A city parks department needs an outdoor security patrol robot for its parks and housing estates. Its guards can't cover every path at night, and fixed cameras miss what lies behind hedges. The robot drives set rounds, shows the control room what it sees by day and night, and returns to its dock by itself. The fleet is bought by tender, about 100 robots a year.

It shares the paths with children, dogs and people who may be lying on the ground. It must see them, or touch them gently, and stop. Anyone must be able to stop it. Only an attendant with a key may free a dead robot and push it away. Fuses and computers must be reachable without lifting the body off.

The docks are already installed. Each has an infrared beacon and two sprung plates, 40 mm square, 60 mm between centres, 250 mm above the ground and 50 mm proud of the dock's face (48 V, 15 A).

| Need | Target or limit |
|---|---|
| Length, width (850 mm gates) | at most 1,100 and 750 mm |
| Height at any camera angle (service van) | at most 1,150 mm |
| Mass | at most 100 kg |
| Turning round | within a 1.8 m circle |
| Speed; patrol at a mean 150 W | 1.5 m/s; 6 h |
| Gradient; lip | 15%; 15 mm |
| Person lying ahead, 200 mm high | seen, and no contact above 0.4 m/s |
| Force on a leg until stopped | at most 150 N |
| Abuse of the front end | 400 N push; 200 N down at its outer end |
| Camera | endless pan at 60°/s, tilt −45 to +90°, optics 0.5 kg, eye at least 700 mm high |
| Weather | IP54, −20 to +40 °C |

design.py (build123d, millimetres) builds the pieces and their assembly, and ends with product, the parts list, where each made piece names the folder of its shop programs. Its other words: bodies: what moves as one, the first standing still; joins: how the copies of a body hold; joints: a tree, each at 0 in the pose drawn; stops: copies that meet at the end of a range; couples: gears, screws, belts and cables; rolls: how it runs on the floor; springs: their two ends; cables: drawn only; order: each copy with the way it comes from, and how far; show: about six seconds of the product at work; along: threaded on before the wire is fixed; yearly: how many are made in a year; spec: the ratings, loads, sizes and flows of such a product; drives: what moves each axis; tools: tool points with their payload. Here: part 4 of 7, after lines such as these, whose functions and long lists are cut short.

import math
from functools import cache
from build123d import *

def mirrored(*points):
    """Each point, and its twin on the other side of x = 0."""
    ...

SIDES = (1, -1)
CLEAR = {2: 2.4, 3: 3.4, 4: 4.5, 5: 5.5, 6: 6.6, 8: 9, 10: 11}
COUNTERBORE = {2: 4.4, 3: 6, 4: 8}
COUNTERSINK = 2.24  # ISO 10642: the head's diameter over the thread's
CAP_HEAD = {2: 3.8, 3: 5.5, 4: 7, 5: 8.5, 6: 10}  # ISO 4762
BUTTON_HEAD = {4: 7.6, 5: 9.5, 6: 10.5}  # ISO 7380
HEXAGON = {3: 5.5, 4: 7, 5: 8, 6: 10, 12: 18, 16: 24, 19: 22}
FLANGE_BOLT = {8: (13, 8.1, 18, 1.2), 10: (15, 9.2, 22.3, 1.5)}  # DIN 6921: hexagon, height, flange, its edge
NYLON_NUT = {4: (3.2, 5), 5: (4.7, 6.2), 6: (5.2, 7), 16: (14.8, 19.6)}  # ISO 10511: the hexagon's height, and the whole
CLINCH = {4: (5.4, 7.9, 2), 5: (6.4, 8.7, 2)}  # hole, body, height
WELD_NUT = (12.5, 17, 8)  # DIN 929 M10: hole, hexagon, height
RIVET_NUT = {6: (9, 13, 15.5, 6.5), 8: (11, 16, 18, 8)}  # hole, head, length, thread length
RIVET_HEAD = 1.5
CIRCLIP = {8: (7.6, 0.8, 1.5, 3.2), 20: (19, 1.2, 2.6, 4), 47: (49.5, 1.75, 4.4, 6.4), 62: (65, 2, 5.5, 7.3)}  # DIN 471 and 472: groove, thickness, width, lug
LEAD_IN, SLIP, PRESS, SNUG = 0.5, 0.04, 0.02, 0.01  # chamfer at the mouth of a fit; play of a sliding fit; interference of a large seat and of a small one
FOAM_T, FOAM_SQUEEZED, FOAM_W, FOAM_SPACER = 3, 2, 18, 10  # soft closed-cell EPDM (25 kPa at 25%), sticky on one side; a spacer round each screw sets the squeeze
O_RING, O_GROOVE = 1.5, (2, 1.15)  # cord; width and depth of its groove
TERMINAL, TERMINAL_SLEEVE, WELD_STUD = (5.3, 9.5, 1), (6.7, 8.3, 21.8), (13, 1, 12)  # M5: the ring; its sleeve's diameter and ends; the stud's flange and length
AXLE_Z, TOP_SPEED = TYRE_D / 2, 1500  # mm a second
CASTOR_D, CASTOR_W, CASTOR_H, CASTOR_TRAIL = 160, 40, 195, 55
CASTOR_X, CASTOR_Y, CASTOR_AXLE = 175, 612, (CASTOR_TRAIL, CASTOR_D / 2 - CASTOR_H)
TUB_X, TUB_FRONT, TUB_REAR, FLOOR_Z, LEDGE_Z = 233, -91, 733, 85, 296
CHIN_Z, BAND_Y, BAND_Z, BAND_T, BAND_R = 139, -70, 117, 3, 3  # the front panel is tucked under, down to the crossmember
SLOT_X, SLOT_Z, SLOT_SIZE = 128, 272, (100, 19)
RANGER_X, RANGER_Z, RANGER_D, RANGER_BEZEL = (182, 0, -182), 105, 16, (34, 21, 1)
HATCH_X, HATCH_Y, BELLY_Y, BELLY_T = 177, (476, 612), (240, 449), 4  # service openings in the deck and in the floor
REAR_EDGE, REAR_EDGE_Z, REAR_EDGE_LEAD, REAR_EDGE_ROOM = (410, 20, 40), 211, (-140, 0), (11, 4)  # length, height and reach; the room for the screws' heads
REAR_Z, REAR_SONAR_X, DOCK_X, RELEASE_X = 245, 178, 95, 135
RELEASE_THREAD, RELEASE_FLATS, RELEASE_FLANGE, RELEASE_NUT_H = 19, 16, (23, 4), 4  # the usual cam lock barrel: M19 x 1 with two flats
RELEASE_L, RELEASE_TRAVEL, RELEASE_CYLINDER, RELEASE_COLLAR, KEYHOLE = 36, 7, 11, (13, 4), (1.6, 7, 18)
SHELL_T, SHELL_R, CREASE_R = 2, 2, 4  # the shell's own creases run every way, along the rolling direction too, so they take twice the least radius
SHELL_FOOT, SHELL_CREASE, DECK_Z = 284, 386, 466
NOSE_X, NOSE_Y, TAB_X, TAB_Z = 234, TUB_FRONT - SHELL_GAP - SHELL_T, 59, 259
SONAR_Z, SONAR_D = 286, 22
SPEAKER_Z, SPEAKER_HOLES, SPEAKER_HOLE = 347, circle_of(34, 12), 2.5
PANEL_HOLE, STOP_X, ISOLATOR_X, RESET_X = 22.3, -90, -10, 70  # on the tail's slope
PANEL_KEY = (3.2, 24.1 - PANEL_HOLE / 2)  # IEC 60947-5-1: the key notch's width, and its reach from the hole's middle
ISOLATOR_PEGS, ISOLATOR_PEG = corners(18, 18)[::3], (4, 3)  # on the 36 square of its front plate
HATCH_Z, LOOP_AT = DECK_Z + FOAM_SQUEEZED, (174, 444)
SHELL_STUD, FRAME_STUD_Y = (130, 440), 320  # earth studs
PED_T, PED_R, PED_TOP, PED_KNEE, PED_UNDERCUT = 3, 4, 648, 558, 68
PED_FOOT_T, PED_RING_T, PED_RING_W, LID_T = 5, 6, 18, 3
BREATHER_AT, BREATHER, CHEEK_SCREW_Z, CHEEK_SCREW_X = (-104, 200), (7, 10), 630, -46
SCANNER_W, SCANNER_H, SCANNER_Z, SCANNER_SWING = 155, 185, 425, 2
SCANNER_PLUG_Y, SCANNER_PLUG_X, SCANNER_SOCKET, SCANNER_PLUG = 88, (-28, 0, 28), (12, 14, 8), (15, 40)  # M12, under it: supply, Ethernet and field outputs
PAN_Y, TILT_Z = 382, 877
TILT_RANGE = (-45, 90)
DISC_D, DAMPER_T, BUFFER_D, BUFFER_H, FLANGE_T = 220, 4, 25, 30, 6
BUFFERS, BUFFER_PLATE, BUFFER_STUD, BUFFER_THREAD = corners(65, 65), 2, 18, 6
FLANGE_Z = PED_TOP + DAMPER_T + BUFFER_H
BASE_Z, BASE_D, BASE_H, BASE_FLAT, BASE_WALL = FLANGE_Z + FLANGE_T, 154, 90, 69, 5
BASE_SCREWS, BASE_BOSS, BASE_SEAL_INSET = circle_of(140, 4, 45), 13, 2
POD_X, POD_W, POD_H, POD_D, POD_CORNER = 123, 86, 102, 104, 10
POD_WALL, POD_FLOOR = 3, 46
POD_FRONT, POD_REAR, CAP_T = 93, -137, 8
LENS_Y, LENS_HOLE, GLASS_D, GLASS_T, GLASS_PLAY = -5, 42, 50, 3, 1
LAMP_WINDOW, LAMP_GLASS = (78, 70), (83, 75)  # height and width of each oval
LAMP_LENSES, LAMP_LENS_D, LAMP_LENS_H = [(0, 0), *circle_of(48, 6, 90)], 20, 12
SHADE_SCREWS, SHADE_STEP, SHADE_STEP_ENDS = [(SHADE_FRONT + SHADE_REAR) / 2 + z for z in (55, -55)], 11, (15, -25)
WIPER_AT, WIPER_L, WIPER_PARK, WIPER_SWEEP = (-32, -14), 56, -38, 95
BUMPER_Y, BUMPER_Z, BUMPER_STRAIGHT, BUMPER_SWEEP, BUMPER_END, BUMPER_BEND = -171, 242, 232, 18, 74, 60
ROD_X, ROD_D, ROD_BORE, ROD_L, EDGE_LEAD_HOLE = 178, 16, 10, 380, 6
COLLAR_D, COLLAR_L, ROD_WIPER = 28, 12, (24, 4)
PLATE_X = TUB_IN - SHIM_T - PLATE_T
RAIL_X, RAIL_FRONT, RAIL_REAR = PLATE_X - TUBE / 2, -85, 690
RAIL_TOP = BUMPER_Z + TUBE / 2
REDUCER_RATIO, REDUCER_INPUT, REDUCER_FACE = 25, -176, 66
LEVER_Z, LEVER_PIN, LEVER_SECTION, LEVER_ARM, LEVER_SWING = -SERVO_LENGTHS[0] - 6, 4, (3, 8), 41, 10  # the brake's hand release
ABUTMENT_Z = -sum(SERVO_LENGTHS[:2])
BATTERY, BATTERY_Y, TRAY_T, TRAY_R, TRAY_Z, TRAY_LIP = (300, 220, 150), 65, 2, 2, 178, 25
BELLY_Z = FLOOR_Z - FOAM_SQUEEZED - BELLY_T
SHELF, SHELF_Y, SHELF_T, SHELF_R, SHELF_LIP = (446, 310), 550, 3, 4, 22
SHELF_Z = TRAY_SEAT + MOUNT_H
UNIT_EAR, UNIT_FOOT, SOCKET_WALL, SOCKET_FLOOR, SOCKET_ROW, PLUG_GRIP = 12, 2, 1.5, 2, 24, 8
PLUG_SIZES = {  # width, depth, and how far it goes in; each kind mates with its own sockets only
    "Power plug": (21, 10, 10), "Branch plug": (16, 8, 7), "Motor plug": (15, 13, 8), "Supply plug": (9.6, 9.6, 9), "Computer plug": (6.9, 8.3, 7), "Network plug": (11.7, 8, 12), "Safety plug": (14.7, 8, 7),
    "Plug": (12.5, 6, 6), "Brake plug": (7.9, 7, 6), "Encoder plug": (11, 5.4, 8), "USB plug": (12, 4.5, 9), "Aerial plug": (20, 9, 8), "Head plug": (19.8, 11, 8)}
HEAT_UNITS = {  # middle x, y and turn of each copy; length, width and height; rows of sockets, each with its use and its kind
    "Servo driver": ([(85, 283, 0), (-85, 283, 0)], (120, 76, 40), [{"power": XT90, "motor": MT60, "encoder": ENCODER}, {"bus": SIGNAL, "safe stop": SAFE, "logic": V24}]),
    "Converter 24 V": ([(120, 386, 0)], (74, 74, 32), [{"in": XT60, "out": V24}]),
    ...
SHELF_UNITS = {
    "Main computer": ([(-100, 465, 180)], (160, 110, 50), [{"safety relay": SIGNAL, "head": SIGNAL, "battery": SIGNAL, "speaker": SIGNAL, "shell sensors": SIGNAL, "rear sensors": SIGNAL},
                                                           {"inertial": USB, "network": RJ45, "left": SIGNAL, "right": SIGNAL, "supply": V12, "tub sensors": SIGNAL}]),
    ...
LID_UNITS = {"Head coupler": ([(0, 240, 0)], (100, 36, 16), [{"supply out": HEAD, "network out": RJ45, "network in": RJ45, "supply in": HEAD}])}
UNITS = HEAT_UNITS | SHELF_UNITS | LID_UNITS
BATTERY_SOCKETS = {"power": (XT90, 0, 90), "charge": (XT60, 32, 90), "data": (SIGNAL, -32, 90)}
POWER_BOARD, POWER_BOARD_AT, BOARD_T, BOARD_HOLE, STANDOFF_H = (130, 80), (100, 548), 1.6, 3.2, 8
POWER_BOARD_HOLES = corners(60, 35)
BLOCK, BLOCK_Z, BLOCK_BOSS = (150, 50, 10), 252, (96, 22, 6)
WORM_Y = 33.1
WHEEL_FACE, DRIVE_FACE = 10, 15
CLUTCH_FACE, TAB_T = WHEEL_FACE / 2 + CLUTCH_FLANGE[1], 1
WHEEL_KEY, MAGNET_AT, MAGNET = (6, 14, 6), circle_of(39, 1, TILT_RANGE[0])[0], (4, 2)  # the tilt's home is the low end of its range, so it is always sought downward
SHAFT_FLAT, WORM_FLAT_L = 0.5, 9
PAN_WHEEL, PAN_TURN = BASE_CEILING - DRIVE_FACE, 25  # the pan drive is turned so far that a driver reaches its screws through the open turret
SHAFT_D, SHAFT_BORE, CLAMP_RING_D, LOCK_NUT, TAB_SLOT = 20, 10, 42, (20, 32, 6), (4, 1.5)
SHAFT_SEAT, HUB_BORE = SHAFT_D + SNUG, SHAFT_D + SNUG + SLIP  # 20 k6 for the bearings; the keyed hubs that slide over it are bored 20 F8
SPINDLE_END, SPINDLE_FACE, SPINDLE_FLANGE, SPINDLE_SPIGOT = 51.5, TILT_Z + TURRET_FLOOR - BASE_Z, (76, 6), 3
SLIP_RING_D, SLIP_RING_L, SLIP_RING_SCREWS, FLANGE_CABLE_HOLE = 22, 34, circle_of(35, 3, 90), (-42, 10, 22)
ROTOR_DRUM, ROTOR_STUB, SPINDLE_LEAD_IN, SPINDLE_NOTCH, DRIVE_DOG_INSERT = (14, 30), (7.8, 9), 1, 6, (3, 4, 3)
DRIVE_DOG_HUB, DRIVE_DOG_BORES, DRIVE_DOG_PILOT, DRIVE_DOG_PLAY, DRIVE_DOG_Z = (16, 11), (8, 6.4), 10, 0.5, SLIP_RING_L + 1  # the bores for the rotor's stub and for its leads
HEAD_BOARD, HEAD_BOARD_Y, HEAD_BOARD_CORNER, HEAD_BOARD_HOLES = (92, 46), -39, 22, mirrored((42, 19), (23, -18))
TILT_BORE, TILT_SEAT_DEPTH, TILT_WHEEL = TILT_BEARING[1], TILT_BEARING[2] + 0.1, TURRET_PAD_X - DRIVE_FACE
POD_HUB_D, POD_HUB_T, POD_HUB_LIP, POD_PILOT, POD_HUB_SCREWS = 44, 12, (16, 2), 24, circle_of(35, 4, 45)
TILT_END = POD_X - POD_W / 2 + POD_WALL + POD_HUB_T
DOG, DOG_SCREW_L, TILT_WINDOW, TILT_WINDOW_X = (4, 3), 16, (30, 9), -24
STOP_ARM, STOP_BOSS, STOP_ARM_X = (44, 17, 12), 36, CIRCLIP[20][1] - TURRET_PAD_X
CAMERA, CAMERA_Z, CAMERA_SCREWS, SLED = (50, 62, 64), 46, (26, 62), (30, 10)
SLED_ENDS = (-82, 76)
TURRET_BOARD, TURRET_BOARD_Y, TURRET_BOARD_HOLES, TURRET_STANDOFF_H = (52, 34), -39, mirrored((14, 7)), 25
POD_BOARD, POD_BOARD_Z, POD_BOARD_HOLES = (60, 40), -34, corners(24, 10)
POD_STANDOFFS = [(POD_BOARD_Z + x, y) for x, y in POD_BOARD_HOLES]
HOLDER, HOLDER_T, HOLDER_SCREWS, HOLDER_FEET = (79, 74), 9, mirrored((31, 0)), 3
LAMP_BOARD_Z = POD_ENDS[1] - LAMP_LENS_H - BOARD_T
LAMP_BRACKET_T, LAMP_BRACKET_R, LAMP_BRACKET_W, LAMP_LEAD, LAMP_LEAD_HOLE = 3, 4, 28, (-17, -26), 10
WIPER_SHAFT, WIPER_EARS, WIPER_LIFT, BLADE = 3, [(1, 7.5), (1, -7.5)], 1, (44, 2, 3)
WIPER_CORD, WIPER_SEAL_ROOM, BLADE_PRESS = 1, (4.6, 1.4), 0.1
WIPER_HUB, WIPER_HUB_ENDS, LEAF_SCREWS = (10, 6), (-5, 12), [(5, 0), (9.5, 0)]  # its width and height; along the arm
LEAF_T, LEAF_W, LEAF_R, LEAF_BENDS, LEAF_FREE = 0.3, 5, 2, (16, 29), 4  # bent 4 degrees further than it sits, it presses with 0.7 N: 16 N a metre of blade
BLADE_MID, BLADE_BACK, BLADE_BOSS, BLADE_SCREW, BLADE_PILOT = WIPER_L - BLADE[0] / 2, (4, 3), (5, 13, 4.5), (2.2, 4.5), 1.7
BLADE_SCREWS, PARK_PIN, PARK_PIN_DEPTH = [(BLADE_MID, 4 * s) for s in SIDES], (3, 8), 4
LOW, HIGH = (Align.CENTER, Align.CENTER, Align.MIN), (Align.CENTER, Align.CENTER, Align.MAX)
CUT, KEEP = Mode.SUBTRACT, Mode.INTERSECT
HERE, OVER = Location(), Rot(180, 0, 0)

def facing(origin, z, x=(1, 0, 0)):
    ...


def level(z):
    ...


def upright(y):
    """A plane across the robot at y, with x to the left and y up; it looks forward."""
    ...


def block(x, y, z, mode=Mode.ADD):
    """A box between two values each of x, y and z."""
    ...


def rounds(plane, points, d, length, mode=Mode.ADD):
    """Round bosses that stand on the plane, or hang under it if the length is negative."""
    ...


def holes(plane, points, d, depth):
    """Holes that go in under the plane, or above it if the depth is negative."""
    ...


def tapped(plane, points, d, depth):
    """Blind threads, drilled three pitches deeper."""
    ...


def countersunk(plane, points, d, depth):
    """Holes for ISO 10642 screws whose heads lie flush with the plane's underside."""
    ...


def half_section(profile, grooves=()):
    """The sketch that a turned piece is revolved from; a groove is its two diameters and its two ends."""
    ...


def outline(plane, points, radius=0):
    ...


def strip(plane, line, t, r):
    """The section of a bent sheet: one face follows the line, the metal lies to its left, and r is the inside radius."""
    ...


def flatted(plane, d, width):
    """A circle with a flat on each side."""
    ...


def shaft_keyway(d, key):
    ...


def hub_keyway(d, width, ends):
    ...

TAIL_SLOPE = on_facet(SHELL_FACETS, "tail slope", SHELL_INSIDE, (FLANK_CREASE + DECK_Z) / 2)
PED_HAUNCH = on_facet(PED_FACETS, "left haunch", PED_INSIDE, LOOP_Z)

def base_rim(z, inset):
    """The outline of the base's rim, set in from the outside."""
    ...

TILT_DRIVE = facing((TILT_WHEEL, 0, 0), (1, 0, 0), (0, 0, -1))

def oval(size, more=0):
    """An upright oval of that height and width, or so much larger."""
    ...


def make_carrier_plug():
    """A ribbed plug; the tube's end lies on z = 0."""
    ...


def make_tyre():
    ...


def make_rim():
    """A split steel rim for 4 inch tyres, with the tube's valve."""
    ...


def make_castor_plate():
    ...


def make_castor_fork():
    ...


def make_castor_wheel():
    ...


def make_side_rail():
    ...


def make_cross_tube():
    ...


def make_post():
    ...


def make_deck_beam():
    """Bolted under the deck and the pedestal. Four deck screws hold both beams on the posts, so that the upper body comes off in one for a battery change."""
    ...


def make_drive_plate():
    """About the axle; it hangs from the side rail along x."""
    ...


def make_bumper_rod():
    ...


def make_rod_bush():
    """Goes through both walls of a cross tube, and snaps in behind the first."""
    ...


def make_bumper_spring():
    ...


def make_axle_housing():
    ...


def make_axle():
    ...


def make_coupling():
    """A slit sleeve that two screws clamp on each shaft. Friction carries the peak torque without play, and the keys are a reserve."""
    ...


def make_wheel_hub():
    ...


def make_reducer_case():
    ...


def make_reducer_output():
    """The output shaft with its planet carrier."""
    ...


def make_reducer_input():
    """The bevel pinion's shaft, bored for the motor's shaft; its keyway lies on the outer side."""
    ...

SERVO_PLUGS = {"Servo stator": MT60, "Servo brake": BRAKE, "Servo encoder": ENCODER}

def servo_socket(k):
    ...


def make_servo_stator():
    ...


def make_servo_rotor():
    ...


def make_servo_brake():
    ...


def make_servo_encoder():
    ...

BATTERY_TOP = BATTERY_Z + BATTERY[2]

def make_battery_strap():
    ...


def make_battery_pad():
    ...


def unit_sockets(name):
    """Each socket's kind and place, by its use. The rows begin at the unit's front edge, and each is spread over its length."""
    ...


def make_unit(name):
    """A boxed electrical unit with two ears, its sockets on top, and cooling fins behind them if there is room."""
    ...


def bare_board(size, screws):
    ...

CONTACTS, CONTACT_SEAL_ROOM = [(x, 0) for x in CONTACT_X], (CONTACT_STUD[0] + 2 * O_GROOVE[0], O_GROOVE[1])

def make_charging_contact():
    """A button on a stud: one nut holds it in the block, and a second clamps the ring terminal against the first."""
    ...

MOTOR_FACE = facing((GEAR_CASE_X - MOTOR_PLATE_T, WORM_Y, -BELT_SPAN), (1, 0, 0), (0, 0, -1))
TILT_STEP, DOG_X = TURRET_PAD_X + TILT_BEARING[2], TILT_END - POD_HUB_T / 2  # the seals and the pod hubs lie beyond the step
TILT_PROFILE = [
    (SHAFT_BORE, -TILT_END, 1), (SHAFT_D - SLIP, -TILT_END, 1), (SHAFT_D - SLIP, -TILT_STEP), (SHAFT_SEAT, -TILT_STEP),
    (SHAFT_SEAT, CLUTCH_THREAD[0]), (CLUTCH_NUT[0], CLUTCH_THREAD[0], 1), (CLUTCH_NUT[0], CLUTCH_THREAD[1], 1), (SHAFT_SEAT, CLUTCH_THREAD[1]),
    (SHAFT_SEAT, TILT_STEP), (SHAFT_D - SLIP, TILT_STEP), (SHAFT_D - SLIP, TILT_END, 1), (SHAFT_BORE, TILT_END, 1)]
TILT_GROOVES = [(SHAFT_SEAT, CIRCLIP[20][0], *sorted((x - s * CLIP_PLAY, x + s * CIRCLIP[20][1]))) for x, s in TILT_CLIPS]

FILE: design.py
TILT_KEYS = [(*WHEEL_KEY[:2], s * (TILT_WHEEL + WHEEL_KEY[2])) for s in SIDES]  # for the clutch hub and the stop arm


def make_tilt_shaft():
    with BuildPart() as shaft:
        revolve(half_section(TILT_PROFILE, TILT_GROOVES))
        for key in TILT_KEYS:
            extrude(shaft_keyway(SHAFT_D, key), amount=SHAFT_D, mode=CUT)
        holes(Plane.YZ.offset(SHAFT_D), [(0, s * DOG_X) for s in SIDES], DOG[0], 2 * SHAFT_D)
        with BuildSketch(Plane.YZ):  # the cables' way in
            with Locations((0, TILT_WINDOW_X)):
                SlotOverall(*TILT_WINDOW, rotation=90)
        extrude(amount=SHAFT_D, mode=CUT)
    return shaft.part


def stop_arm_side():
    """The arm stands upright in the middle of the range."""
    with BuildSketch() as side:
        Circle(STOP_BOSS / 2)
        Rectangle(*STOP_ARM[:2], rotation=sum(TILT_RANGE) / 2 - 90, align=(Align.MIN, Align.CENTER))
        fillet(side.vertices().filter_by(lambda corner: corner.Y < -1), 3)
    return side.sketch


def make_stop_arm():
    """Keeps a hand from turning the pods right round and tearing their cable."""
    t = STOP_ARM[2]
    with BuildPart() as arm:
        extrude(stop_arm_side(), amount=t)
        holes(Plane.XY, [(0, 0)], HUB_BORE, -t)
        hub_keyway(SHAFT_D, WHEEL_KEY[0], (0, t))
        holes(Plane.YZ, [(0, t / 2)], 5, -STOP_BOSS)
    return arm.part


POD_HUB_GROOVE = (SHAFT_D, SHAFT_D + 2 * O_GROOVE[1], 0.2, 0.2 + O_GROOVE[0])
POD_HUB_TOP = POD_HUB_T + POD_HUB_LIP[1]
POD_HUB_PROFILE = [
    (SHAFT_D, -POD_WALL, LEAD_IN), (POD_PILOT - SLIP, -POD_WALL, LEAD_IN), (POD_PILOT - SLIP, 0), (POD_HUB_D, 0, LEAD_IN), (POD_HUB_D, POD_HUB_TOP, LEAD_IN),
    (POD_HUB_LIP[0], POD_HUB_TOP, LEAD_IN), (POD_HUB_LIP[0], POD_HUB_T), (SHAFT_D, POD_HUB_T)]


def make_pod_hub():
    """Its lip stops on the shaft's end. The dogs of two set screws enter the shaft's cross hole: they carry the torque, and keep the pod on even when loose."""
    with BuildPart() as hub:
        revolve(half_section(POD_HUB_PROFILE, [POD_HUB_GROOVE]))
        holes(Plane.XY, POD_HUB_SCREWS, 4, -POD_HUB_TOP)
        holes(Plane.YZ.offset(POD_HUB_D), [(0, POD_HUB_T / 2)], 6, 2 * POD_HUB_D)
    return hub.part


def make_slip_ring_stator():
    """The capsule, which holds the rotor's drum at both ends."""
    drum, end = [size + 0.1 for size in ROTOR_DRUM]
    with BuildPart() as stator:
        revolve(half_section([(0, -8), (SLIP_RING_D, -8), (SLIP_RING_D, -3), (44, -3), (44, 0), (SLIP_RING_D, 0), (SLIP_RING_D, SLIP_RING_L), (SHAFT_BORE, SLIP_RING_L), (SHAFT_BORE, end), (drum, end), (drum, 0), (0, 0)]))
        holes(Plane.XY, SLIP_RING_SCREWS, CLEAR[3], 3)
    return stator.part


SLIP_RING_TOP = SLIP_RING_L + ROTOR_STUB[1]


def make_slip_ring_rotor():
    (drum, end), neck = ROTOR_DRUM, SHAFT_BORE - 0.1
    with BuildPart() as rotor:
        revolve(half_section([(0, 0.1), (drum, 0.1), (drum, end), (neck, end), (neck, SLIP_RING_L), (ROTOR_STUB[0], SLIP_RING_L), (ROTOR_STUB[0], SLIP_RING_TOP, LEAD_IN), (0, SLIP_RING_TOP)]))
    return rotor.part


DRIVE_DOG_SCREW = facing((DRIVE_DOG_HUB[0] / 2 - LEAD_IN, 0, ROTOR_STUB[1] / 2), (1, 0, 0), (0, 0, 1))


def make_insert(thread_d, d, length):
    """A knurled brass insert, set with heat; it hangs from its face."""
    with BuildPart() as insert:
        revolve(half_section([(thread_d, 0), (d, 0), (d, -length), (thread_d, -length)]))
    return insert.part


def make_drive_dog():
    """Bonded and set-screwed on the slip ring's rotor. Its pilot finds the spindle's bore and its pointed lug the notch; both have play, so the spindle turns the rotor without loading its bearings."""
    (hub, hub_l), (seat, bore), play = DRIVE_DOG_HUB, DRIVE_DOG_BORES, DRIVE_DOG_PLAY
    mouth, floor = FLANGE_T + SPINDLE_END - DRIVE_DOG_Z, SLIP_RING_TOP - DRIVE_DOG_Z
    pilot, top, half, tip = SHAFT_BORE - 2 * play, mouth + DRIVE_DOG_PILOT, TAB_SLOT[0] / 2 - play, mouth + SPINDLE_NOTCH - 2 * play
    with BuildPart() as dog:
        revolve(half_section([(seat, 0, LEAD_IN), (hub, 0, LEAD_IN), (hub, hub_l), (pilot, hub_l + (hub - pilot) / 2), (pilot, top, LEAD_IN), (bore, top), (bore, floor), (seat, floor)]))
        extrude(outline(Plane.YZ.offset(pilot / 2 - play), [(half, hub_l - 1), (half, tip - half), (0, tip), (-half, tip - half), (-half, hub_l - 1)]), amount=(hub - pilot) / 2, dir=(1, 0, 0))
        holes(DRIVE_DOG_SCREW.offset(LEAD_IN), [(0, 0)], DRIVE_DOG_INSERT[1] - PRESS, hub / 2)
    return dog.part


HEAD_BOARD_OUTLINE = [(s * x, y) for s in SIDES for x, y in [(HEAD_BOARD[0] / 2 - HEAD_BOARD_CORNER + 4, -HEAD_BOARD[1] / 2), (HEAD_BOARD[0] / 2, HEAD_BOARD_CORNER - 2 - HEAD_BOARD[1] / 2), (HEAD_BOARD[0] / 2, HEAD_BOARD[1] / 2)][::s]]


def make_head_board():
    with BuildPart() as board:
        extrude(outline(Plane.XY, HEAD_BOARD_OUTLINE), amount=BOARD_T, dir=(0, 0, 1))
        holes(Plane.XY, HEAD_BOARD_HOLES, BOARD_HOLE, -BOARD_T)
    return board.part


def make_turret_board():
    with BuildPart() as board:
        bare_board(TURRET_BOARD, TURRET_BOARD_HOLES)
    return board.part


# ---------------------------------------------------------------- inside the pods
POD_BOTTOM = facing((0, -POD_FLOOR, 0), (0, 1, 0), (0, 0, 1))  # its x runs forward along the pod


def make_camera_sled():
    """Lies on the pod's floor, with x forward."""
    with BuildPart() as sled:
        block(SLED_ENDS, (-SLED[0] / 2, SLED[0] / 2), (0, SLED[1]))
        holes(Plane.XY, [(z, 0) for z in SHADE_SCREWS], 4, -SLED[1])
        holes(Plane.XY, POD_STANDOFFS, 3, -SLED[1])
        countersunk(Plane.XY, [(z, 0) for z in CAMERA_SCREWS], 3, SLED[1])
    return sled.part


def make_pod_board():
    with BuildPart() as board:
        bare_board(POD_BOARD, POD_BOARD_HOLES)
    return board.part


CAMERA_REAR = CAMERA_Z - CAMERA[2] / 2


def make_camera():
    width, height, length = CAMERA
    with BuildPart() as camera:
        with BuildSketch(level(CAMERA_REAR)):
            with Locations((0, LENS_Y)):
                RectangleRounded(width, height, 4)
        extrude(amount=length)
        holes(POD_BOTTOM.offset(SLED[1]), [(z, 0) for z in CAMERA_SCREWS], 3, -7)
        rounds(level(CAMERA_REAR + length), [(0, LENS_Y)], LENS_HOLE - 2, 10)
        holes(level(CAMERA_REAR + length + 10), [(0, LENS_Y)], LENS_HOLE - 12, 3)
        with Locations((0, LENS_Y, CAMERA_REAR + length - 16)):
            Sphere(25, arc_size1=60, align=None)
    return camera.part


def make_camera_window():
    with BuildPart() as glass:
        Cylinder(GLASS_D / 2, GLASS_T, align=HIGH)
    return glass.part


def make_wiper_motor():
    with BuildPart() as motor:
        with BuildSketch():
            SlotCenterPoint((WIPER_EARS[0][0], 0), WIPER_EARS[0], 4.4)
        extrude(amount=-1.5)
        block((-6, 6), (-5, 5), (-9, 0))
        extrude(flatted(level(-9).rotated((0, 0, 90)), 12, 10), amount=-23)
        holes(Plane.XY, WIPER_EARS, CLEAR[2], 1.5)
        holes(Plane.XY, [(0, 0)], WIPER_SHAFT + 0.06, 6)
    return motor.part


WIPER_TOP, BLADE_LOW = WIPER_LIFT + WIPER_HUB[1], 1  # these and what follows: above the cap's face, with x along the arm
BLADE_TOP = BLADE_LOW + BLADE_BOSS[2]
WIPER_HEEL, WIPER_HUB_THREAD = facing((WIPER_HUB_ENDS[0], 0, WIPER_LIFT + WIPER_HUB[1] / 2), (-1, 0, 0), (0, 0, 1)), 6


def make_wiper_shaft():
    with BuildPart() as shaft:
        rounds(level(-CAP_T - 5.9), [(0, 0)], WIPER_SHAFT, CAP_T + WIPER_TOP + 5.9)
        block((-WIPER_SHAFT, SHAFT_FLAT - WIPER_SHAFT / 2), (-WIPER_SHAFT, WIPER_SHAFT), (WIPER_LIFT, WIPER_TOP), CUT)
    return shaft.part


def make_wiper_hub():
    """Its set screw bears on the shaft's flat."""
    with BuildPart() as hub:
        block(WIPER_HUB_ENDS, (-WIPER_HUB[0] / 2, WIPER_HUB[0] / 2), (WIPER_LIFT, WIPER_TOP))
        holes(level(WIPER_TOP), [(0, 0)], WIPER_SHAFT, WIPER_HUB[1])
        holes(level(WIPER_TOP), LEAF_SCREWS, 2, WIPER_HUB[1])
        tapped(WIPER_HEEL, [(0, 0)], 3, WIPER_HUB_THREAD)
    return hub.part


def make_wiper_arm():
    """A leaf spring that presses on the middle of the blade."""
    (knee, ankle), (length, width, _) = LEAF_BENDS, BLADE_BOSS
    with BuildPart() as arm:
        extrude(strip(Plane.XZ, [(WIPER_SHAFT / 2 + 0.3, WIPER_TOP), (knee, WIPER_TOP), (ankle, BLADE_TOP), (BLADE_MID, BLADE_TOP)], LEAF_T, LEAF_R), amount=LEAF_W / 2, both=True)
        with BuildSketch(level(BLADE_TOP)):
            with Locations((BLADE_MID, 0)):
                RectangleRounded(length, width, 1)
        extrude(amount=LEAF_T)
        holes(level(WIPER_TOP), LEAF_SCREWS, CLEAR[2], -LEAF_T)
        holes(level(BLADE_TOP), BLADE_SCREWS, CLEAR[2], -LEAF_T)
    return arm.part


def make_blade_holder():
    start, (width, height) = WIPER_L - BLADE[0], BLADE_BACK
    with BuildPart() as holder:
        block((start, WIPER_L), (-width / 2, width / 2), (BLADE_LOW, BLADE_LOW + height))
        with BuildSketch(level(BLADE_LOW)):
            with Locations((BLADE_MID, 0)):
                RectangleRounded(*BLADE_BOSS[:2], 1)
        extrude(amount=BLADE_BOSS[2])
        block((start, WIPER_L), (-BLADE[1] / 2, BLADE[1] / 2), (0, BLADE[2]), CUT)
        holes(level(BLADE_TOP), BLADE_SCREWS, BLADE_PILOT, BLADE_BOSS[2])
    return holder.part


def make_wiper_blade():
    length, width, height = BLADE
    with BuildPart() as blade:
        extrude(outline(Plane.YZ.offset(WIPER_L), [(0.2, -BLADE_PRESS), (width / 2, BLADE_LOW), (width / 2, height), (-width / 2, height), (-width / 2, BLADE_LOW), (-0.2, -BLADE_PRESS)]), amount=length, dir=(-1, 0, 0))
    return blade.part


def make_lamp_bracket():
    """Carries the lamp board and leads its heat into the pod."""
    back, knee = LAMP_BOARD_Z - LAMP_BRACKET_T, LAMP_BRACKET_R + LAMP_BRACKET_T - POD_FLOOR
    with BuildPart() as bracket:
        extrude(strip(facing((0, 0, 0), (-1, 0, 0), (0, 0, 1)), [(SLED_ENDS[0], -POD_FLOOR), (LAMP_BOARD_Z, -POD_FLOOR), (LAMP_BOARD_Z, 0)], LAMP_BRACKET_T, LAMP_BRACKET_R), amount=LAMP_BRACKET_W / 2, both=True)
        with BuildSketch(level(back)):
            add(flatted(Plane.XY, *HOLDER))
            with Locations((0, knee + 4)):
                Rectangle(HOLDER[0], 20, align=(Align.CENTER, Align.MAX), mode=CUT)
        extrude(amount=LAMP_BRACKET_T)
        holes(level(back), HOLDER_SCREWS, 3, -LAMP_BRACKET_T)
        holes(level(back), [LAMP_LEAD], LAMP_LEAD_HOLE, -LAMP_BRACKET_T)
        holes(POD_BOTTOM, [(z, 0) for z in SHADE_SCREWS], CLINCH[4][0], -LAMP_BRACKET_T)
    return bracket.part


def make_lamp_board():
    with BuildPart() as board:
        extrude(flatted(Plane.XY, *HOLDER), amount=BOARD_T)
        holes(Plane.XY, HOLDER_SCREWS, BOARD_HOLE, -BOARD_T)
    return board.part


def make_lens_holder():
    with BuildPart() as holder:
        extrude(flatted(level(HOLDER_FEET), *HOLDER), amount=HOLDER_T)
        rounds(Plane.XY, HOLDER_SCREWS, 8, HOLDER_FEET)
        top = level(HOLDER_FEET + HOLDER_T)
        holes(top, LAMP_LENSES, LAMP_LENS_D + 0.2, 2)
        holes(top, LAMP_LENSES, LAMP_LENS_D - 1.6, HOLDER_T)
        holes(top, HOLDER_SCREWS, CLEAR[3], HOLDER_T + HOLDER_FEET)
        holes(top, HOLDER_SCREWS, COUNTERBORE[3] + 0.4, 4)
    return holder.part


def make_lamp_lens():
    with BuildPart() as lens:
        rim = LAMP_LENS_H - 2
        revolve(half_section([(6, 1), (8, 1), (LAMP_LENS_D - 2, rim), (LAMP_LENS_D, rim), (LAMP_LENS_D, LAMP_LENS_H), (7, LAMP_LENS_H), (6, rim), (0, rim), (0, 5), (6, 5)]))
    return lens.part


def make_lamp_window():
    with BuildPart() as glass:
        extrude(oval(LAMP_GLASS), amount=GLASS_T)
    return glass.part


# ---------------------------------------------------------------- sensors and switches, each with the panel's face on z = 0
SENSOR_DEPTH, CORNER_SONAR_DEPTH = 22, 14


def make_round_sensor(d):
    with BuildPart() as sensor:
        revolve(half_section([(0, -SENSOR_DEPTH), (d, -SENSOR_DEPTH, 1), (d, 0), (d + 3, 0), (d + 3, 1.5, 1), (d - 6, 1.5), (d - 7, 0.5), (0, 0.5)]))
    return sensor.part


def make_ranger():
    """A round sensor in an oblong bezel."""
    with BuildPart() as ranger:
        with BuildSketch():
            RectangleRounded(*RANGER_BEZEL[:2], 3)
            Circle(RANGER_D / 2, mode=CUT)
        extrude(amount=RANGER_BEZEL[2])
        add(make_round_sensor(RANGER_D))
    return ranger.part


def make_twin_sonar(size, depth):
    """A sender and a receiver in a flat case."""
    with BuildPart() as sonar:
        for more, amount in ((0, -depth), (2, 1)):
            with BuildSketch():
                RectangleRounded(size[0] + more, size[1] + more, 2)
            extrude(amount=amount)
        holes(level(1), mirrored((size[0] / 4, 0)), 15, 2)
    return sonar.part


SPEAKER_D, SPEAKER_H = 57, 17


def make_speaker():
    with BuildPart() as speaker:
        revolve(half_section([(0, -7), (14, -8), (SPEAKER_D - 8, -1), (SPEAKER_D - 8, 0), (SPEAKER_D, 0), (SPEAKER_D, -3), (30, -10), (30, -SPEAKER_H), (0, -SPEAKER_H)]))
    return speaker.part


SWITCH_BACK, STOP_TRAVEL, SWITCH_STEM = 47, 5, [(0, -7), (18.8, -7), (18.8, -5), (16, -5)]
ISOLATOR_PLATE, ISOLATOR_CASE, ISOLATOR_BACK = 48, (60, 70), 72


def switch_lug():
    """Lies in the notch of a 22 mm hole, and stops short of the nut."""
    width, reach = PANEL_KEY
    block((0.2 - width / 2, width / 2 - 0.2), (PANEL_HOLE / 2 - 1, reach - 0.3), (0.2 - SHELL_T, 0))


def make_switch_body():
    """The 22 mm body of the stop button and of the reset button."""
    with BuildPart() as body:
        revolve(half_section([(0, -18), (22, -18, 1), (22, 0), (29.5, 0), (29.5, 11, 1), (16.2, 11), (16.2, -5), (19, -5), (19, -7 - STOP_TRAVEL), (0, -7 - STOP_TRAVEL)]))
        switch_lug()
    return body.part


def make_switch_nut():
    with BuildPart() as nut:
        revolve(half_section([(22, 0), (29, 0), (29, -6, 1), (22, -6)]))
    return nut.part


def make_switch_contacts():
    with BuildPart() as contacts:
        block((-15, 15), (-19, 19), (-SWITCH_BACK, -12))
        holes(level(-12), [(0, 0)], 22 - 2 * PRESS, 6)
    return contacts.part


def make_stop_head():
    with BuildPart() as head:
        revolve(half_section([*SWITCH_STEM, (16, 20), (32, 20), (40, 26), (40, 39), (0, 39)]))
        fillet(head.faces().sort_by(Axis.Z)[-1].edges(), 8)
    return head.part


def make_reset_head():
    with BuildPart() as head:
        revolve(half_section([*SWITCH_STEM, (16, 11 + STOP_TRAVEL), (22, 11 + STOP_TRAVEL), (22, 14 + STOP_TRAVEL, 1), (0, 14 + STOP_TRAVEL)]))
    return head.part


def make_isolator_body():
    """A front plate on a keyed 22 mm neck; two pegs take the switching torque into the shell."""
    with BuildPart() as body:
        with BuildSketch():
            RectangleRounded(ISOLATOR_PLATE, ISOLATOR_PLATE, 4)
        extrude(amount=11)
        rounds(Plane.XY, [(0, 0)], 22, -18)
        switch_lug()
        rounds(Plane.XY, ISOLATOR_PEGS, ISOLATOR_PEG[0], -ISOLATOR_PEG[1])
        revolve(half_section([(0, 11), (16.2, 11), (16.2, -5), (19, -5), (19, -7.2), (0, -7.2)]), mode=CUT)
    return body.part


def make_isolator_contacts():
    """The case of the load-break contacts, with shrouded terminals for 16 mm2 at both ends."""
    width, length = ISOLATOR_CASE
    with BuildPart() as case:
        with BuildSketch(level(-12)):
            RectangleRounded(width, length, 5)
        extrude(amount=12 - ISOLATOR_BACK)
        holes(level(-12), [(0, 0)], 22 - 2 * PRESS, 6)
        for s in SIDES:
            holes(upright(s * length / 2), mirrored((10, 14 - ISOLATOR_BACK)), 9, -10 * s)
    return case.part


def make_isolator_knob():
    with BuildPart() as knob:
        revolve(half_section([*SWITCH_STEM, (16, 11.1), (36, 11.1), (36, 16, 1), (0, 16)]))
        with BuildSketch(level(16)):
            SlotOverall(46, 10, rotation=90)
        extrude(amount=14, taper=3)
    return knob.part


def make_release_body():
    """The barrel of the brake release's lock, with its switch and the seats of two cable sheaths. Its flats keep it from turning, and its face lies 37.5 behind the rear edge's tip"""
    (flange, proud), (collar, height) = RELEASE_FLANGE, RELEASE_COLLAR
    floor, bore = 4 - RELEASE_L, RELEASE_CYLINDER + 0.1
    stop = floor + height + RELEASE_TRAVEL
    with BuildPart() as body:
        extrude(flatted(Plane.XY, RELEASE_THREAD, RELEASE_FLATS), amount=-RELEASE_L)
        revolve(half_section([(0, 0), (flange, 0), (flange, proud, 2), (0, proud)]))
        revolve(half_section([(0, proud), (bore, proud), (bore, stop), (collar + 0.2, stop), (collar + 0.2, floor), (0, floor)]), mode=CUT)
        holes(level(floor), mirrored((3.5, 0)), 5.2, 4)
    return body.part


def make_release_cylinder():
    """Lies flush and locked. Its key frees it and draws it out with both cables; it then stays out and keeps the key, until the brakes are on again"""
    floor, face, (collar, height) = 4 - RELEASE_L, RELEASE_FLANGE[1], RELEASE_COLLAR
    with BuildPart() as cylinder:
        revolve(half_section([(0, floor), (collar, floor), (collar, floor + height), (RELEASE_CYLINDER, floor + height), (RELEASE_CYLINDER, face, LEAD_IN), (0, face)]))
        with Locations((0, 0, face)):
            Box(*KEYHOLE, align=HIGH, mode=CUT)
    return cylinder.part


def make_breather():
    """A membrane vent that lets the closed body breathe."""
    d, height = BREATHER
    with BuildPart() as breather:
        revolve(half_section([(0, -LID_T - 2), (5, -LID_T - 2, LEAD_IN), (5, 0), (d, 0), (d, height, 1), (0, height)]))
    return breather.part


ANTENNA_STUD = 14


def make_antenna():
    with BuildPart() as antenna:
        revolve(half_section([(0, -ANTENNA_STUD), (12, -ANTENNA_STUD, 1), (12, 0), (64, 0), (60, 16), (0, 16)]))
        fillet(antenna.faces().sort_by(Axis.Z)[-1].edges(), 8)
    return antenna.part


def make_gland():
    with BuildPart() as gland:
        revolve(half_section([(6.5, -8), (12, -8), (12, 5.5), (16.7, 5.5), (16.7, 16), (12, 22), (6.5, 22)]))
        hexagon(0, 15, 3.5)
        holes(Plane.XY, [(0, 0)], 6.5, -3.5)
    return gland.part


def make_terminal():
    (hole, d, t), (sleeve, start, end) = TERMINAL, TERMINAL_SLEEVE
    with BuildPart() as terminal:
        Cylinder(d / 2, t, align=LOW)
        block((0, start + 1), (-2.4, 2.4), (0, t))
        rounds(Plane.YZ.offset(start), [(0, sleeve / 2 + 0.1)], sleeve, end - start)
        holes(Plane.XY, [(0, 0)], hole, -t)
    return terminal.part


def make_cable_bush():
    """Lines the cable hole of the head's flange."""
    d = FLANGE_CABLE_HOLE[2]
    with BuildPart() as bush:
        revolve(half_section([(d - 3, 1.5, LEAD_IN), (d + 3, 1.5), (d + 3, 0), (d - 0.1, 0), (d - 0.1, -FLANGE_T - 1, LEAD_IN), (d - 3, -FLANGE_T - 1)]))
    return bush.part


def make_window_liner():
    """Lines the window of the tilt shaft."""
    with BuildPart() as liner:
        with BuildSketch():
            SlotOverall(TILT_WINDOW[0] - 0.1, TILT_WINDOW[1] - 0.1)
            SlotOverall(TILT_WINDOW[0] - 2, TILT_WINDOW[1] - 2, mode=CUT)
        extrude(amount=(SHAFT_BORE - SHAFT_D) / 2)
    return liner.part


def make_star_knob():
    with BuildPart() as knob:
        Cylinder(6, 8, align=LOW)
        with BuildSketch(level(8)):
            Circle(12.5)
            with PolarLocations(14.5, 7):
                Circle(4, mode=CUT)
        extrude(amount=8)
        holes(Plane.XY, [(0, 0)], 6, -9)
        holes(Plane.XY, [(0, 0)], 10, -1.5)
    return knob.part


def make_knob_stud():
    with BuildPart() as stud:
        Cylinder(2.5, 16, align=HIGH)
        Cylinder(3, 9, align=LOW)
        Cylinder(5, 1.5, align=LOW)
    return stud.part


# ---------------------------------------------------------------- standard parts
def hexagon(z, across, height, mode=Mode.ADD):
    with BuildSketch(level(z)) as section:
        RegularPolygon(across / 2, 6, major_radius=False)
    extrude(section.sketch, amount=height, mode=mode)


@cache
def make_cap_screw(d, length):
    with BuildPart() as screw:
        revolve(half_section([(0, -length), (d, -length), (d, 0), (CAP_HEAD[d], 0), (CAP_HEAD[d], d, 0.1 * d), (0, d)]))
        hexagon(d, 0.8 * d, -0.55 * d, CUT)
    return screw.part


@cache
def make_button_screw(d, length):
    head, height = BUTTON_HEAD[d] / 2, 0.55 * d
    with BuildPart() as screw:
        with BuildSketch(Plane.XZ):
            with BuildLine():
                Polyline((d / 2, height), (0, height), (0, -length), (d / 2, -length), (d / 2, 0), (head, 0), (head, 0.1 * d))
                RadiusArc((head, 0.1 * d), (d / 2, height), -d)
            make_face()
        revolve()
        hexagon(height, 0.62 * d, -0.35 * d, CUT)
    return screw.part


@cache
def make_countersunk_screw(d, length):
    with BuildPart() as screw:
        revolve(half_section([(0, -length), (d, -length), (d, (1 - COUNTERSINK) * d / 2), (COUNTERSINK * d, 0), (0, 0)]))
        hexagon(0, 0.62 * d, -0.4 * d, CUT)
    return screw.part


@cache
def make_flange_bolt(d, length):
    across, height, flange, edge = FLANGE_BOLT[d]
    with BuildPart() as bolt:
        revolve(half_section([(0, -length), (d, -length, 0.1 * d), (d, 0), (flange, 0), (flange, edge), (across, 2 * edge), (0, 2 * edge)]))
        hexagon(0, across, height)
    return bolt.part


@cache
def make_set_screw(d, length):
    with BuildPart() as screw:
        revolve(half_section([(0, -length), (d, -length, 0.15 * d), (d, 0), (0, 0)]))
        hexagon(0, d / 2, -d / 2, CUT)
    return screw.part


def make_dog_screw():
    """M6, with the shoulder behind its dog on z = 0."""
    (d, reach), top = DOG, DOG_SCREW_L - DOG[1]
    with BuildPart() as screw:
        revolve(half_section([(0, -reach), (d - SLIP, -reach, 0.3), (d - SLIP, 0), (6, 0), (6, top), (0, top)]))
        hexagon(top, 3, -3, CUT)
    return screw.part


def make_tapping_screw():
    d, length = BLADE_SCREW
    with BuildPart() as screw:
        revolve(half_section([(0, -length), (0.4, -length), (d, 1.8 - length), (d, 0), (4.2, 0), (4.2, 1.8, 0.7), (0, 1.8)]))
    return screw.part


def make_nut(d, height):
    with BuildPart() as nut:
        hexagon(0, HEXAGON[d], height)
        holes(Plane.XY, [(0, 0)], d, -height)
    return nut.part


def make_nylon_nut(d):
    low, height = NYLON_NUT[d]
    with BuildPart() as nut:
        hexagon(0, HEXAGON[d], low)
        with Locations((0, 0, low)):
            Cone(0.47 * HEXAGON[d], 0.4 * HEXAGON[d], height - low, align=LOW)
        holes(Plane.XY, [(0, 0)], d, -height)
    return nut.part


def make_o_ring(bore, cord):
    """At its free size."""
    with BuildPart() as ring:
        Torus((bore + cord) / 2, cord / 2)
    return ring.part


def make_base_o_ring():
    """As it lies in the flange's groove."""
    path = base_rim(0, BASE_SEAL_INSET).wire()
    with BuildPart() as ring:
        with BuildSketch(facing(path @ 0, path % 0, (0, 0, 1))):
            Circle(O_RING / 2)
        sweep(path=path)
    return ring.part


def make_weld_stud():
    flange, t, length = WELD_STUD
    with BuildPart() as stud:
        revolve(half_section([(0, 0), (flange, 0), (flange, t), (5, t), (5, length, LEAD_IN), (0, length)]))
    return stud.part


def make_ring(bore, d, height):
    """A washer, sleeve, spacer, pin or magnet."""
    with BuildPart() as ring:
        revolve(half_section([(bore, 0), (d, 0), (d, height), (bore, height)]))
    return ring.part


def make_lock_nut(bore, d, height):
    slot = 4 if bore <= 20 else 5
    with BuildPart() as nut:
        revolve(half_section([(bore, 0), (d, 0), (d, height, 1.5), (bore, height)]))
        with PolarLocations(d / 2, 4):
            Box(4, slot, 3 * height, mode=CUT)
    return nut.part


def make_tab_washer():
    """MB4: its inner tab lies in the spindle's slot, and one outer tab is bent down into the nut's."""
    t, width, slot = TAB_T, TAB_SLOT[0] - 0.2, LOCK_NUT[1] / 2 - 1.8
    with BuildPart() as washer:
        with BuildSketch():
            Circle(13)
            with PolarLocations(15, 11):
                Rectangle(6, width)
            Circle(SHAFT_D / 2 + 0.1, mode=CUT)
        extrude(amount=t)
        block((slot + t, LOCK_NUT[1]), (-width / 2, width / 2), (0, t), CUT)
        block((slot, slot + t), (-width / 2, width / 2), (-3, 0))
        block((SHAFT_D / 2 - TAB_SLOT[1] + 0.1, SHAFT_D / 2 + 1), (-width / 2, width / 2), (0, t))
    return washer.part


def make_weld_nut():
    hole, across, height = WELD_NUT
    with BuildPart() as nut:
        hexagon(0, across, height)
        Cylinder(hole / 2 - 0.05, 0.9, align=HIGH)
        holes(level(height), [(0, 0)], 10, 2 * height)
    return nut.part


def make_clinch_nut(d):
    hole, body, height = CLINCH[d]
    with BuildPart() as nut:
        revolve(half_section([(d, -0.9), (hole, -0.9), (hole, 0), (body, 0), (body, height), (d, height)]))
    return nut.part


def make_rivet_nut(d):
    hole, head, length, thread = RIVET_NUT[d]
    low = RIVET_HEAD - length
    with BuildPart() as nut:
        revolve(half_section([(d, low), (hole, low, 0.4), (hole, 0), (head, 0), (head, RIVET_HEAD), (d + 1.2, RIVET_HEAD), (d + 1.2, low + thread), (d, low + thread)]))
    return nut.part


def make_standoff(height):
    with BuildPart() as standoff:
        hexagon(0, HEXAGON[3], height)
        Cylinder(1.5, 6, align=HIGH)
        holes(level(height), [(0, 0)], 3, 6)
    return standoff.part


def make_key(key):
    """Its underside lies on x = 0."""
    width, length, _ = key
    with BuildPart() as part:
        with BuildSketch(Plane.YZ):
            SlotOverall(length, width, rotation=90)
        extrude(amount=width)
    return part.part


def make_circlip(d, side):
    """For a shaft (side 1) or a bore (side -1), as it sits in its groove."""
    groove, t, width, lug = CIRCLIP[d]
    gap = 0.16 * d
    with BuildPart() as clip:
        with BuildSketch():
            radii = sorted((groove / 2, groove / 2 + side * 0.8 * width))
            Circle(radii[1])
            Circle(radii[0], mode=CUT)
            with Locations(*[(s * (gap + lug) / 2, -groove / 2 - side * lug * 0.52 + gap / 6) for s in SIDES]):
                Circle(lug * 0.42)
                Circle(lug * 0.2, mode=CUT)
            Circle(groove / 2, mode=CUT if side > 0 else KEEP)
            Rectangle(gap, d, align=(Align.CENTER, Align.MAX), mode=CUT)
        extrude(amount=t)
    return clip.part


def make_inner_ring(size):
    bore, d, width = size
    with BuildPart() as ring:
        revolve(half_section([(bore, 0, 0.3), (bore + 0.32 * (d - bore), 0), (bore + 0.32 * (d - bore), width), (bore, width, 0.3)]))
    return ring.part

def make_outer_ring(size, flange=None):
    """With the balls and shields; their sides stand back from the ring's."""
    bore, d, width = size
    inside, land = bore + 0.32 * (d - bore) + 0.6, d - 0.3 * (d - bore)
    rim = [(d, width - flange[1]), (flange[0], width - flange[1]), (flange[0], width)] if flange else [(d, width, 0.3)]
    with BuildPart() as ring:
        revolve(half_section([(inside, 0.4), (land, 0.4), (land, 0), (d, 0, 0.3), *rim, (land, width), (land, width - 0.4), (inside, width - 0.4)]))
    return ring.part


def make_shaft_seal(size):
    """With a dust lip; its air side lies on z = 0."""
    bore, d, width = size
    with BuildPart() as seal:
        revolve(half_section([(d, 0, LEAD_IN), (d, width, LEAD_IN), (d - 4, width), (d - 4, 2), (bore + 4.2, 2), (bore + 4.2, width - 0.4), (bore + 3, width - 0.4), (bore, 5), (bore + 2.8, 2), (bore, 0.7), (bore, 0.3), (bore + 3, 0)]))
    return seal.part


def make_rod_wiper():
    d, t = ROD_WIPER
    with BuildPart() as wiper:
        revolve(half_section([(ROD_D, 0), (d, 0), (d, t), (d - 4, t), (ROD_D, 1)]))
    return wiper.part


def make_collar():
    with BuildPart() as collar:
        revolve(half_section([(ROD_D, 0), (COLLAR_D, 0, LEAD_IN), (COLLAR_D, COLLAR_L, LEAD_IN), (ROD_D, COLLAR_L)]))
        holes(Plane.YZ, [(0, COLLAR_L / 2)], 6, -COLLAR_D)
    return collar.part


def make_buffer_plate(d, stud=True):
    """The steel end of a rubber mount, with a stud or a tapped bush."""
    with BuildPart() as plate:
        Cylinder(d / 2 - 0.3, BUFFER_PLATE, align=LOW)
        if stud:
            Cylinder(3, BUFFER_STUD, align=HIGH)
        else:
            Cylinder(4.7, BUFFER_THREAD + 1, align=LOW)
            holes(Plane.XY, [(0, 0)], 6, -BUFFER_THREAD)
    return plate.part


def make_buffer_rubber(d, height, bush=False):
    with BuildPart() as rubber:
        rounds(level(BUFFER_PLATE), [(0, 0)], d, height - 2 * BUFFER_PLATE)
        if bush:
            holes(level(height), [(0, 0)], 9.4, BUFFER_THREAD + 1)
    return rubber.part


# ---------------------------------------------------------------- places; of each pair the left one comes first
def spots(place, points, z=0, over=False):
    """A place at each point, z up from the given one; turned over if it is to point the other way."""
    return [place * Pos(*p[:2], z) * Rot(180 * over, 0, 0) for p in points]


DRIVES = [facing((s * PLATE_X, 0, AXLE_Z), (s, 0, 0), (0, 0, -s)).location for s in SIDES]
SERVOS = [facing((s * (PLATE_X + REDUCER_INPUT), REDUCER_FACE, AXLE_Z), (0, -1, 0), (s, 0, 0)).location for s in SIDES]
LEVERS, ABUTMENTS = [[Pos(servo.position + (0, -z, 0)) for servo in SERVOS] for z in (LEVER_Z, ABUTMENT_Z)]  # on top of both brakes
CASTORS = [Pos(s * CASTOR_X, CASTOR_Y, CASTOR_H) for s in SIDES]
RODS = [facing((s * ROD_X, 0, BUMPER_Z), (0, 1, 0), (0, 0, 1)).location for s in SIDES]
REAR_FACE = facing((0, TUB_REAR, 0), (0, 1, 0), (-1, 0, 0)).location
CHARGER, RELEASE, EDGE_SEAT = REAR_FACE * Pos(0, BLOCK_Z, FOAM_SQUEEZED), REAR_FACE * Pos(-RELEASE_X, REAR_Z), REAR_FACE * Pos(0, REAR_EDGE_Z)
REAR_SONARS, DOCK_RECEIVERS = [spots(REAR_FACE, mirrored((-x, REAR_Z))) for x in (REAR_SONAR_X, DOCK_X)]
CONTACT_NUTS = spots(CHARGER, CONTACTS, -BLOCK_BOSS[2], True)
TERMINALS = [  # of both charging contacts, the shell and the frame
    *[nut * Location((0, 0, NYLON_NUT[5][0]), (0, 0, -90)) for nut in CONTACT_NUTS],
    Pos(*SHELL_STUD, DECK_Z - SHELL_T) * OVER * Rot(0, 0, 180), Pos(RAIL_X, FRAME_STUD_Y, RAIL_TOP + WELD_STUD[1]) * Rot(0, 0, 180)]
GLANDS = [(PED_HAUNCH.location, PED_T), (Pos(*LOOP_AT, DECK_Z - SHELL_T) * OVER, SHELL_T)]  # each with its wall
SWITCHES = [TAIL_SLOPE.location * Pos(-x, 0) for x in (STOP_X, ISOLATOR_X, RESET_X)]
SCANNER_PLUGS = spots(Pos(0, SCANNER_PLUG_Y), [(x, 0) for x in SCANNER_PLUG_X], SCANNER_Z - SCANNER_SOCKET[1])
SCANNER_SIDES = [facing((s * SCANNER_W / 2, 0, 0), (s, 0, 0), (0, s, 0)).location for s in SIDES]
BASE, TURRET = Pos(0, PAN_Y, BASE_Z), Pos(0, PAN_Y, TILT_Z)
FLANGE, FORWARD = Pos(0, PAN_Y, FLANGE_Z), Rot(0, 0, -90)
PAN_DRIVE = BASE * Rot(0, 0, PAN_TURN)
DRIVE_DOG = PAN_DRIVE * FORWARD * Pos(0, 0, DRIVE_DOG_Z - FLANGE_T)
WORM_DRIVES = [PAN_DRIVE * Pos(0, 0, PAN_WHEEL), TURRET * TILT_DRIVE.location]  # pan, tilt
WORMS = [drive * facing((0, WORM_Y, 0), (1, 0, 0), (0, -1, 0)).location for drive in WORM_DRIVES]
STEPPERS = [drive * MOTOR_FACE.location for drive in WORM_DRIVES]
TILT_SIDES = [TURRET * facing((0, 0, 0), (s, 0, 0), (0, -1, 0)).location for s in SIDES]
PODS = LAMP_POD, CAMERA_POD = [facing((s * POD_X, PAN_Y, TILT_Z), (0, -1, 0)).location for s in SIDES]
POD_HUBS = [side * Pos(0, 0, TILT_END - POD_HUB_T) for side in TILT_SIDES]
POD_CAPS = [pod * Pos(0, 0, POD_FRONT - CAP_T) for pod in PODS]
REAR_CAPS = [pod * Pos(0, 0, POD_REAR + CAP_T) * OVER for pod in PODS]
WIPER = POD_CAPS[1] * Pos(*WIPER_AT)
WIPER_ARM = WIPER * Pos(0, 0, CAP_T) * Rot(0, 0, WIPER_PARK)
LAMP_BOARD = LAMP_POD * Pos(0, 0, LAMP_BOARD_Z)
SHADE_POINTS = [(z, 0) for z in SHADE_SCREWS]
UNIT_SEATS = [(HEAT_UNITS, Pos(0, 0, BELLY_Z + BELLY_T)), (SHELF_UNITS, Pos(0, 0, SHELF_Z + SHELF_T)), (LID_UNITS, Pos(0, 0, PED_TOP - LID_T) * OVER)]
UNIT_PLACES = {name: [Pos(x, y) * seat * Rot(0, 0, turn) for x, y, turn in units[name][0]] for units, seat in UNIT_SEATS for name in units}
POWER_BOARD_PLACE, HEAD_BOARD_PLACE = Pos(*POWER_BOARD_AT, SHELF_Z + SHELF_T + STANDOFF_H), BASE * Pos(0, HEAD_BOARD_Y, STANDOFF_H)
TURRET_BOARD_PLACE = WORM_DRIVES[1] * Pos(0, TURRET_BOARD_Y, DRIVE_FACE - TURRET_STANDOFF_H) * OVER
SLED_TOP = CAMERA_POD * POD_BOTTOM.location * Pos(0, 0, SLED[1])
POD_BOARD_PLACE = SLED_TOP * Pos(POD_BOARD_Z, 0, STANDOFF_H)
BOARDS = [(POWER_BOARD_PLACE, POWER_BOARD_HOLES), (HEAD_BOARD_PLACE, HEAD_BOARD_HOLES), (POD_BOARD_PLACE, POD_BOARD_HOLES), (TURRET_BOARD_PLACE, TURRET_BOARD_HOLES)]
mouth = lambda kind, foot: (kind, foot * Pos(0, 0, SOCKET_FLOOR + PLUG_SIZES[kind][2]))
SOCKETS = {  # each socket's kind and mouth, by its unit's copy and its use
    **{("Battery-1", use): mouth(kind, Pos(x, BATTERY_Y + y, BATTERY_TOP)) for use, (kind, x, y) in BATTERY_SOCKETS.items()},
    **{(f"{name}-{k}", "lead"): mouth(kind, servo * servo_socket(j)) for j, (name, kind) in enumerate(SERVO_PLUGS.items()) for k, servo in enumerate(SERVOS, 1)},
    **{(f"{name}-{k}", use): mouth(kind, place * Pos(x, y, UNITS[name][1][2])) for name in UNITS for k, place in enumerate(UNIT_PLACES[name], 1) for use, (kind, x, y) in unit_sockets(name).items()},
}
MOUTHS = {kind: [place for own, place in SOCKETS.values() if own == kind] for kind in PLUG_SIZES}
TAB_SONAR, SPEAKER = [upright(NOSE_Y).location * Pos(0, z) for z in (SONAR_Z, SPEAKER_Z)]
SLOT_SONARS = spots(upright(TUB_FRONT).location, mirrored((SLOT_X, SLOT_Z)))
RANGERS = spots(upright(BAND_Y).location, [(x, RANGER_Z) for x in RANGER_X])

if __name__ == "__main__":
    side_rail, cross_tube, post, deck_beam, drive_plate = make_side_rail(), make_cross_tube(), make_post(), make_deck_beam(), make_drive_plate()
    axle_housing, axle, coupling, wheel_hub, rim, tyre = make_axle_housing(), make_axle(), make_coupling(), make_wheel_hub(), make_rim(), make_tyre()
    reducer_case, reducer_output, reducer_input = make_reducer_case(), make_reducer_output(), make_reducer_input()
    servo_stator, servo_rotor, servo_brake, servo_encoder = make_servo_stator(), make_servo_rotor(), make_servo_brake(), make_servo_encoder()
    castor_plate, castor_fork, castor_wheel = make_castor_plate(), make_castor_fork(), make_castor_wheel()
    bumper_rod, bumper_spring, rod_bush, collar, carrier_plug = make_bumper_rod(), make_bumper_spring(), make_rod_bush(), make_collar(), make_carrier_plug()
    battery_strap, battery_pad, charging_contact, servo_driver = make_battery_strap(), make_battery_pad(), make_charging_contact(), make_unit("Servo driver")
